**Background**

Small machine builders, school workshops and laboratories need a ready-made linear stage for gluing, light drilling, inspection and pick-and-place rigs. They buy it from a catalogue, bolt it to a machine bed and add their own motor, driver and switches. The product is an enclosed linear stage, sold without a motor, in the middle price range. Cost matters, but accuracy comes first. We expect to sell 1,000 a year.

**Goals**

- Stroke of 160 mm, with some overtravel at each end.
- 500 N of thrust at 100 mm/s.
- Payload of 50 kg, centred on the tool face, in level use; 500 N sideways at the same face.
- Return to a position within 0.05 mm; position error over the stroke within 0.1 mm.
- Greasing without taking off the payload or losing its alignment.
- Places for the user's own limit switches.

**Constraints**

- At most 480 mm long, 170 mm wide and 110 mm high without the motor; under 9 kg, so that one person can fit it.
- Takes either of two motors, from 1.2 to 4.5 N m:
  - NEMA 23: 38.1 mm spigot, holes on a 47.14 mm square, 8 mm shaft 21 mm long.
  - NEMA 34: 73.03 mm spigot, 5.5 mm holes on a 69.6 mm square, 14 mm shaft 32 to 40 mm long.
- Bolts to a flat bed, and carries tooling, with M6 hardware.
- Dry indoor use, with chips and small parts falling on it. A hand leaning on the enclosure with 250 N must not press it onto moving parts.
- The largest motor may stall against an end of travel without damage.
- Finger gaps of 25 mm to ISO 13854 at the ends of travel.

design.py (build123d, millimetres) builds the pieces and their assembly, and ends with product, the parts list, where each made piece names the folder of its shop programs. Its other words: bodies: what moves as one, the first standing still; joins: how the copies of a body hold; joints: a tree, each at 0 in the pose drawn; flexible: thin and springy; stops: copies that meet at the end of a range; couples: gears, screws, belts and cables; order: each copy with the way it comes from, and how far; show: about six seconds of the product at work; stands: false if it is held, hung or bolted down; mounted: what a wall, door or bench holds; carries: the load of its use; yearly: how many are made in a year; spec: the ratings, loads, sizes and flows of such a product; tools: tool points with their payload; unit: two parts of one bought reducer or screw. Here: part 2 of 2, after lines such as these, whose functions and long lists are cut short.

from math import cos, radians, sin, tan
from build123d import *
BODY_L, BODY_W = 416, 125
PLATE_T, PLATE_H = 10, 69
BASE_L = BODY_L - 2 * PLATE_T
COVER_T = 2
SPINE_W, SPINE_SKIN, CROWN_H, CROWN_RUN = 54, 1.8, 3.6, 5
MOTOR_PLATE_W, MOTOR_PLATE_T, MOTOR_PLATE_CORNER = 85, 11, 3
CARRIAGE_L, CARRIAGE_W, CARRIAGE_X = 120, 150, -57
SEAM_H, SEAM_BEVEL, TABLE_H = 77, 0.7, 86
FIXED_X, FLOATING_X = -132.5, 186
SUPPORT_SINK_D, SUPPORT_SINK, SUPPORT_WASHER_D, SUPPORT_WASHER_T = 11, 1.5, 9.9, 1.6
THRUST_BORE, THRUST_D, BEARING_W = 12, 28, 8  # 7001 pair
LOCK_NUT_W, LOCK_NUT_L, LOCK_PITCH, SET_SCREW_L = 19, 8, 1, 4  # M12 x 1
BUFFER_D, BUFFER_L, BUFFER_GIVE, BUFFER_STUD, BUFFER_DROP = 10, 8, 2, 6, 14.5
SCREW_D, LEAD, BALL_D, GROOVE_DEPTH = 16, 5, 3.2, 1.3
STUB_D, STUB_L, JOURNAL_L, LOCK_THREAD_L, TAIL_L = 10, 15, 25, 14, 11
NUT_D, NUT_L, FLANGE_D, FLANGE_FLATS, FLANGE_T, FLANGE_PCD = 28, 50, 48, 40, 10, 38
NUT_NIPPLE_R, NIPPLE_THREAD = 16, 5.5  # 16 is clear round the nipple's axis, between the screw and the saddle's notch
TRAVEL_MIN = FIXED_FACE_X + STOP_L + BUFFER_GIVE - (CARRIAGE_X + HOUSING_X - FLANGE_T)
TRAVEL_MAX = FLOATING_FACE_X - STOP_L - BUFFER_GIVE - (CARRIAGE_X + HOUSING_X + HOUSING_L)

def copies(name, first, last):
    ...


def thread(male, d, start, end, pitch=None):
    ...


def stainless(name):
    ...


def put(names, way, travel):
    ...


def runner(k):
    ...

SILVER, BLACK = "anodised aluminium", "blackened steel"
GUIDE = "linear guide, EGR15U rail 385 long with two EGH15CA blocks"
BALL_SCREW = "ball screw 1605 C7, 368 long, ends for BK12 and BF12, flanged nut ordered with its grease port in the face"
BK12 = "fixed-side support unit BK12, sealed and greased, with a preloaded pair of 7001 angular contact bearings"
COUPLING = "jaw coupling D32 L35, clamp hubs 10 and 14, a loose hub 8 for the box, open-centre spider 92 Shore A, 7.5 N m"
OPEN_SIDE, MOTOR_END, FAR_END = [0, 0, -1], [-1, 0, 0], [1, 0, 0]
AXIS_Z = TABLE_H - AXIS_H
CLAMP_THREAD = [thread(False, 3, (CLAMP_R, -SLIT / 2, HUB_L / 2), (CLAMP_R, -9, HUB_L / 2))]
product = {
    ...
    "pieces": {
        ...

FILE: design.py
        "Block nipple": {"bought": GUIDE, "material": "brass", "finish": "brass", "grams": 1},
        "Ball screw": {"bought": BALL_SCREW, "material": "hardened steel", "finish": "steel", "grams": 460,
                       "threads": [thread(True, THRUST_BORE, (0, 0, -JOURNAL_L), (0, 0, -JOURNAL_L - LOCK_THREAD_L), LOCK_PITCH)]},
        "Ball nut": {"bought": BALL_SCREW, "material": "hardened steel", "finish": "steel", "grams": 220,
                     "threads": [thread(False, 6, (0, NUT_NIPPLE_R, FLANGE_T), (0, NUT_NIPPLE_R, FLANGE_T - NIPPLE_THREAD - 2))]},
        "Nut nipple": {"bought": "grease nipple DIN 71412 A, M6 x 1", "material": "brass", "finish": "brass", "grams": 3,
                       "threads": [thread(True, 6, (0, 0, 0), (0, 0, -NIPPLE_THREAD))]},
        "Thrust bearing inner ring": {"bought": BK12, "material": "bearing steel 100Cr6", "finish": "steel", "grams": 7},
        "Thrust bearing outer ring": {"bought": BK12, "material": "bearing steel 100Cr6", "finish": "steel", "grams": 14},
        "Tail bearing inner ring": {"bought": "BEARING 6000"},  # the 6000-2RS of the BF12, sealed and greased for life
        "Tail bearing outer ring": {"bought": "BEARING 6000"},
        "Lip seal": {"bought": BK12, "material": "rubber NBR", "finish": "black rubber", "grams": 2},
        "Lock nut": {"bought": "bearing lock nut RN12, M12 x 1, supplied with the BK12", "material": "steel", "finish": BLACK, "grams": 14,
                     "threads": [thread(False, THRUST_BORE, (0, 0, 0), (0, 0, LOCK_NUT_L), LOCK_PITCH),
                                 thread(False, 3, (0, LOCK_NUT_W / 2, LOCK_NUT_L / 2), (0, THRUST_BORE / 2, LOCK_NUT_L / 2))]},
        "Set screw": {"bought": "ISO4026 M3x4"},  # bears on the thread through the lock nut's brass pad
        "Circlip": {"bought": "circlip DIN 471 10 x 1", "material": "spring steel", "finish": BLACK, "grams": 0.4, "flexible": True},
        "Coupling screw hub": {"bought": COUPLING, "material": "aluminium", "finish": "aluminium", "grams": 23, "threads": CLAMP_THREAD},
        "Coupling spider": {"bought": COUPLING, "material": "TPU", "finish": "red plastic", "grams": 5},
        "Coupling motor hub": {"bought": COUPLING, "material": "aluminium", "finish": "aluminium", "grams": 21, "threads": CLAMP_THREAD},
        "Clamp screw": {"bought": "ISO4762 M3x12"},
        "Buffer": {"bought": "polyurethane buffer 10 x 8, 90 Shore A, with M4 x 6 stud", "material": "TPU", "finish": "black rubber", "grams": 2,
                   "threads": [thread(True, 4, (0, 0, 0), (0, 0, -BUFFER_STUD))]},
        "Dowel": {"bought": "ISO2338 4x12"},
        "Rail screw": {"bought": "ISO4762 M4x16"},
        "Stop screw": {"bought": "ISO4762 M4x16"},
        "Support screw": {**stainless("socket cap screw M6 x 40 with captive spring washer, A2-70"), "material": "stainless steel 304", "grams": 12,
                          "threads": [thread(True, 6, (0, 0, 0), (0, 0, SUPPORT_WASHER_T - 40))]},
        "Retainer screw": {"bought": BK12, "material": "steel", "finish": BLACK, "grams": 2, "threads": [thread(True, 4, (0, 0, 0), (0, 0, -12))]},
        "Flange screw": {"bought": "low-head socket cap screw DIN 7984 M5 x 20, 8.8", "material": "steel", "finish": BLACK, "grams": 4,
                         "threads": [thread(True, 5, (0, 0, 0), (0, 0, -20))]},
        "Block screw": {"bought": "ISO4762 M4x10"},
        "Housing screw": {"bought": "ISO4762 M5x14"},
        "End plate screw": stainless("ISO4762 M5x16"),
        "Motor plate screw": stainless("ISO4762 M5x12"),
        "Cover screw": stainless("ISO7380 M4x10"),
        "Table screw": stainless("ISO4762 M4x12"),
    },
    "bodies": {
        "frame": ["Base-1"],
        "carriage": ["Saddle-1", "Table-1", "Nut housing-1", "Ball nut-1", "Nut nipple-1", *[name for k in range(1, 5) for name in runner(k)],
                     *copies("Flange screw", 1, 4), *copies("Block screw", 1, 16), *copies("Housing screw", 1, 4), *copies("Table screw", 1, 8),
                     *copies("Dowel", 5, 7)],
        "screw": ["Ball screw-1", *copies("Collar", 1, 2), *copies("Thrust bearing inner ring", 1, 2), "Tail bearing inner ring-1", "Lock nut-1",
                  "Set screw-1", "Circlip-1", "Coupling screw hub-1", "Coupling spider-1", "Coupling motor hub-1", *copies("Clamp screw", 1, 2)],
    },
    "joins": [
        *[[dowel, "Base-1", "press"] for dowel in copies("Dowel", 1, 4)],
        *[[dowel, "Saddle-1", "press"] for dowel in copies("Dowel", 5, 6)],
        ["Dowel-7", "Nut housing-1", "press"],
        ["Lip seal-1", "Fixed support-1", "press"],
        ["Lip seal-2", "Bearing retainer-1", "press"],
        ["Tail bearing inner ring-1", "Ball screw-1", "press"],
        ["Coupling screw hub-1", "Ball screw-1", "clamp"],
    ],
    "joints": [
        {"name": "travel", "type": "slide", "on": "frame", "moves": "carriage", "at": [CARRIAGE_X, 0, AXIS_Z], "axis": FAR_END, "range": [TRAVEL_MIN, TRAVEL_MAX]},
        {"name": "screw", "type": "hinge", "on": "frame", "moves": "screw", "at": [FIXED_X, 0, AXIS_Z], "axis": FAR_END},
    ],
    "couples": [{"follows": "screw", "drive": "travel", "ratio": -360 / LEAD, "between": ["Ball screw-1", "Ball nut-1"], "unit": True}],
    # The screw can be driven backwards: the user's motor holds a position, and upright use needs its brake.
    "stops": [{"joint": "travel", "at": TRAVEL_MIN, "between": ["Ball nut-1", "Buffer-1"]},
              {"joint": "travel", "at": TRAVEL_MAX, "between": ["Nut housing-1", "Buffer-2"]}],
    # Support, stop, flange and housing screws go in loose, and are tightened in that order once the saddle has been run to each end
    # The flange screws are tightened along the channel, with the carriage at the far end and the housing snug; the others face the open side.
    # Screws and buffer studs take medium thread locker; the M6 support screws 7 N m.
    "order": [
        {"put": ["Base-1"]},
        put(copies("Dowel", 1, 2), MOTOR_END, 15),
        put(copies("Dowel", 3, 4), FAR_END, 15),
        put(copies("Rail", 1, 2), OPEN_SIDE, 35),
        put(copies("Rail screw", 1, 14), OPEN_SIDE, 45),
        {"group": "motor stop", "steps": [{"put": ["Stop block-1"]}, put(["Buffer-1"], FAR_END, 15)]},
        {"group": "far stop", "steps": [{"put": ["Stop block-2"]}, put(["Buffer-2"], MOTOR_END, 15)]},
        put(["@motor stop"], OPEN_SIDE, 50),
        put(["@far stop"], OPEN_SIDE, 50),
        put(copies("Stop screw", 1, 4), OPEN_SIDE, 55),
        put(runner(1) + runner(2), MOTOR_END, 160),
        put(runner(3) + runner(4), FAR_END, 270),
        {"group": "BK12", "steps": [  # as its maker delivers it
            {"put": ["Fixed support-1"]},
            put(["Lip seal-1"], FAR_END, 10),
            put(["Thrust bearing outer ring-1", "Thrust bearing inner ring-1"], MOTOR_END, 25),
            put(["Thrust bearing outer ring-2", "Thrust bearing inner ring-2"], MOTOR_END, 20),
            put(["Bearing retainer-1"], MOTOR_END, 10),
            put(copies("Retainer screw", 1, 4), MOTOR_END, 20),
            put(["Lip seal-2"], MOTOR_END, 15)]},
        {"group": "housing", "steps": [{"put": ["Nut housing-1"]}, put(["Dowel-7"], OPEN_SIDE, 15)]},
        {"group": "screw set", "steps": [
            {"put": ["Ball screw-1", "Ball nut-1"]},
            put(["@housing"], FAR_END, 290),
            put(copies("Flange screw", 1, 4), MOTOR_END, 25),
            put(["Nut nipple-1"], MOTOR_END, 10),
            put(["Collar-1"], MOTOR_END, 65),
            put(["@BK12"], MOTOR_END, 65),
            put(["Collar-2"], MOTOR_END, 40),
            put(["Lock nut-1"], MOTOR_END, 30),
            put(["Set screw-1"], OPEN_SIDE, 10),
            put(["Tail bearing inner ring-1", "Tail bearing outer ring-1"], FAR_END, 20),
            put(["Circlip-1"], FAR_END, 10),
            put(["Floating support-1"], FAR_END, 25),
            put(["Coupling screw hub-1", "Coupling spider-1", "Coupling motor hub-1"], MOTOR_END, 20),
            put(copies("Clamp screw", 1, 2), OPEN_SIDE, 25)]},
        put(["@screw set"], OPEN_SIDE, 60),
        put(copies("Support screw", 1, 6), OPEN_SIDE, 65),
        {"group": "saddle", "steps": [{"put": ["Saddle-1"]}, put(copies("Dowel", 5, 6), OPEN_SIDE, 15)]},
        put(["@saddle"], OPEN_SIDE, 20),
        put(copies("Block screw", 1, 16), OPEN_SIDE, 30),
        put(copies("Housing screw", 1, 4), OPEN_SIDE, 35),
        put(["Motor end plate-1"], MOTOR_END, 15),
        put(copies("End plate screw", 1, 4), MOTOR_END, 25),
        put(["Far end plate-1"], FAR_END, 15),
        put(copies("End plate screw", 5, 8), FAR_END, 25),
        put(["Motor plate-1"], MOTOR_END, 15),
        put(copies("Motor plate screw", 1, 4), MOTOR_END, 25),
        put(["Cover-1"], OPEN_SIDE, 20),
        put(copies("Cover screw", 1, 4), OPEN_SIDE, 20),
        put(["Table-1"], OPEN_SIDE, 15),
        put(copies("Table screw", 1, 8), OPEN_SIDE, 20),
    ],
    "show": [{"move": {"travel": 160}, "seconds": 2.4}, {"move": {"travel": 110}, "seconds": 0.8}, {"move": {"travel": 60}, "seconds": 0.8},
             {"move": {"travel": 130}, "seconds": 1.1}, {"move": {"travel": 0}, "seconds": 2}],
    "tools": [{"on": "Table-1", "at": [CARRIAGE_X, 0, 0], "payload_kg": 50}],
    "carries": [{"on": ["Table-1"], "newtons": 500}],
    "stands": False,
    "mounted": ["Base-1"],
    "spec": {
        "size": [BODY_L + MOTOR_PLATE_T, CARRIAGE_W, AXIS_Z + MOTOR_PLATE_W / 2],
        "grams": 7700,
        # "rated" is the 1.2 N m of the smallest motor that a user fits; the stage has none of its own
        "work": [{"drive": "screw", "by": "motor", "out": "travel", "travel": TRAVEL_MAX - TRAVEL_MIN, "newtons": 500, "rated": 1200}],
        "mates": [["Motor end plate-1", "NEMA 23"], ["Motor plate-1", "NEMA 34"]],
        "loads": [*[{"on": "Table-1", "newtons": 500, "way": way, "at": [CARRIAGE_X, 0, 0]} for way in (FAR_END, MOTOR_END, [0, 1, 0], [0, 0, 1])],
                  {"on": "Cover-1", "newtons": 250, "way": [0, 0, 1], "at": [BASE_L / 4, 0, TABLE_H - PLATE_H - COVER_T - CROWN_H]}],
    },
}
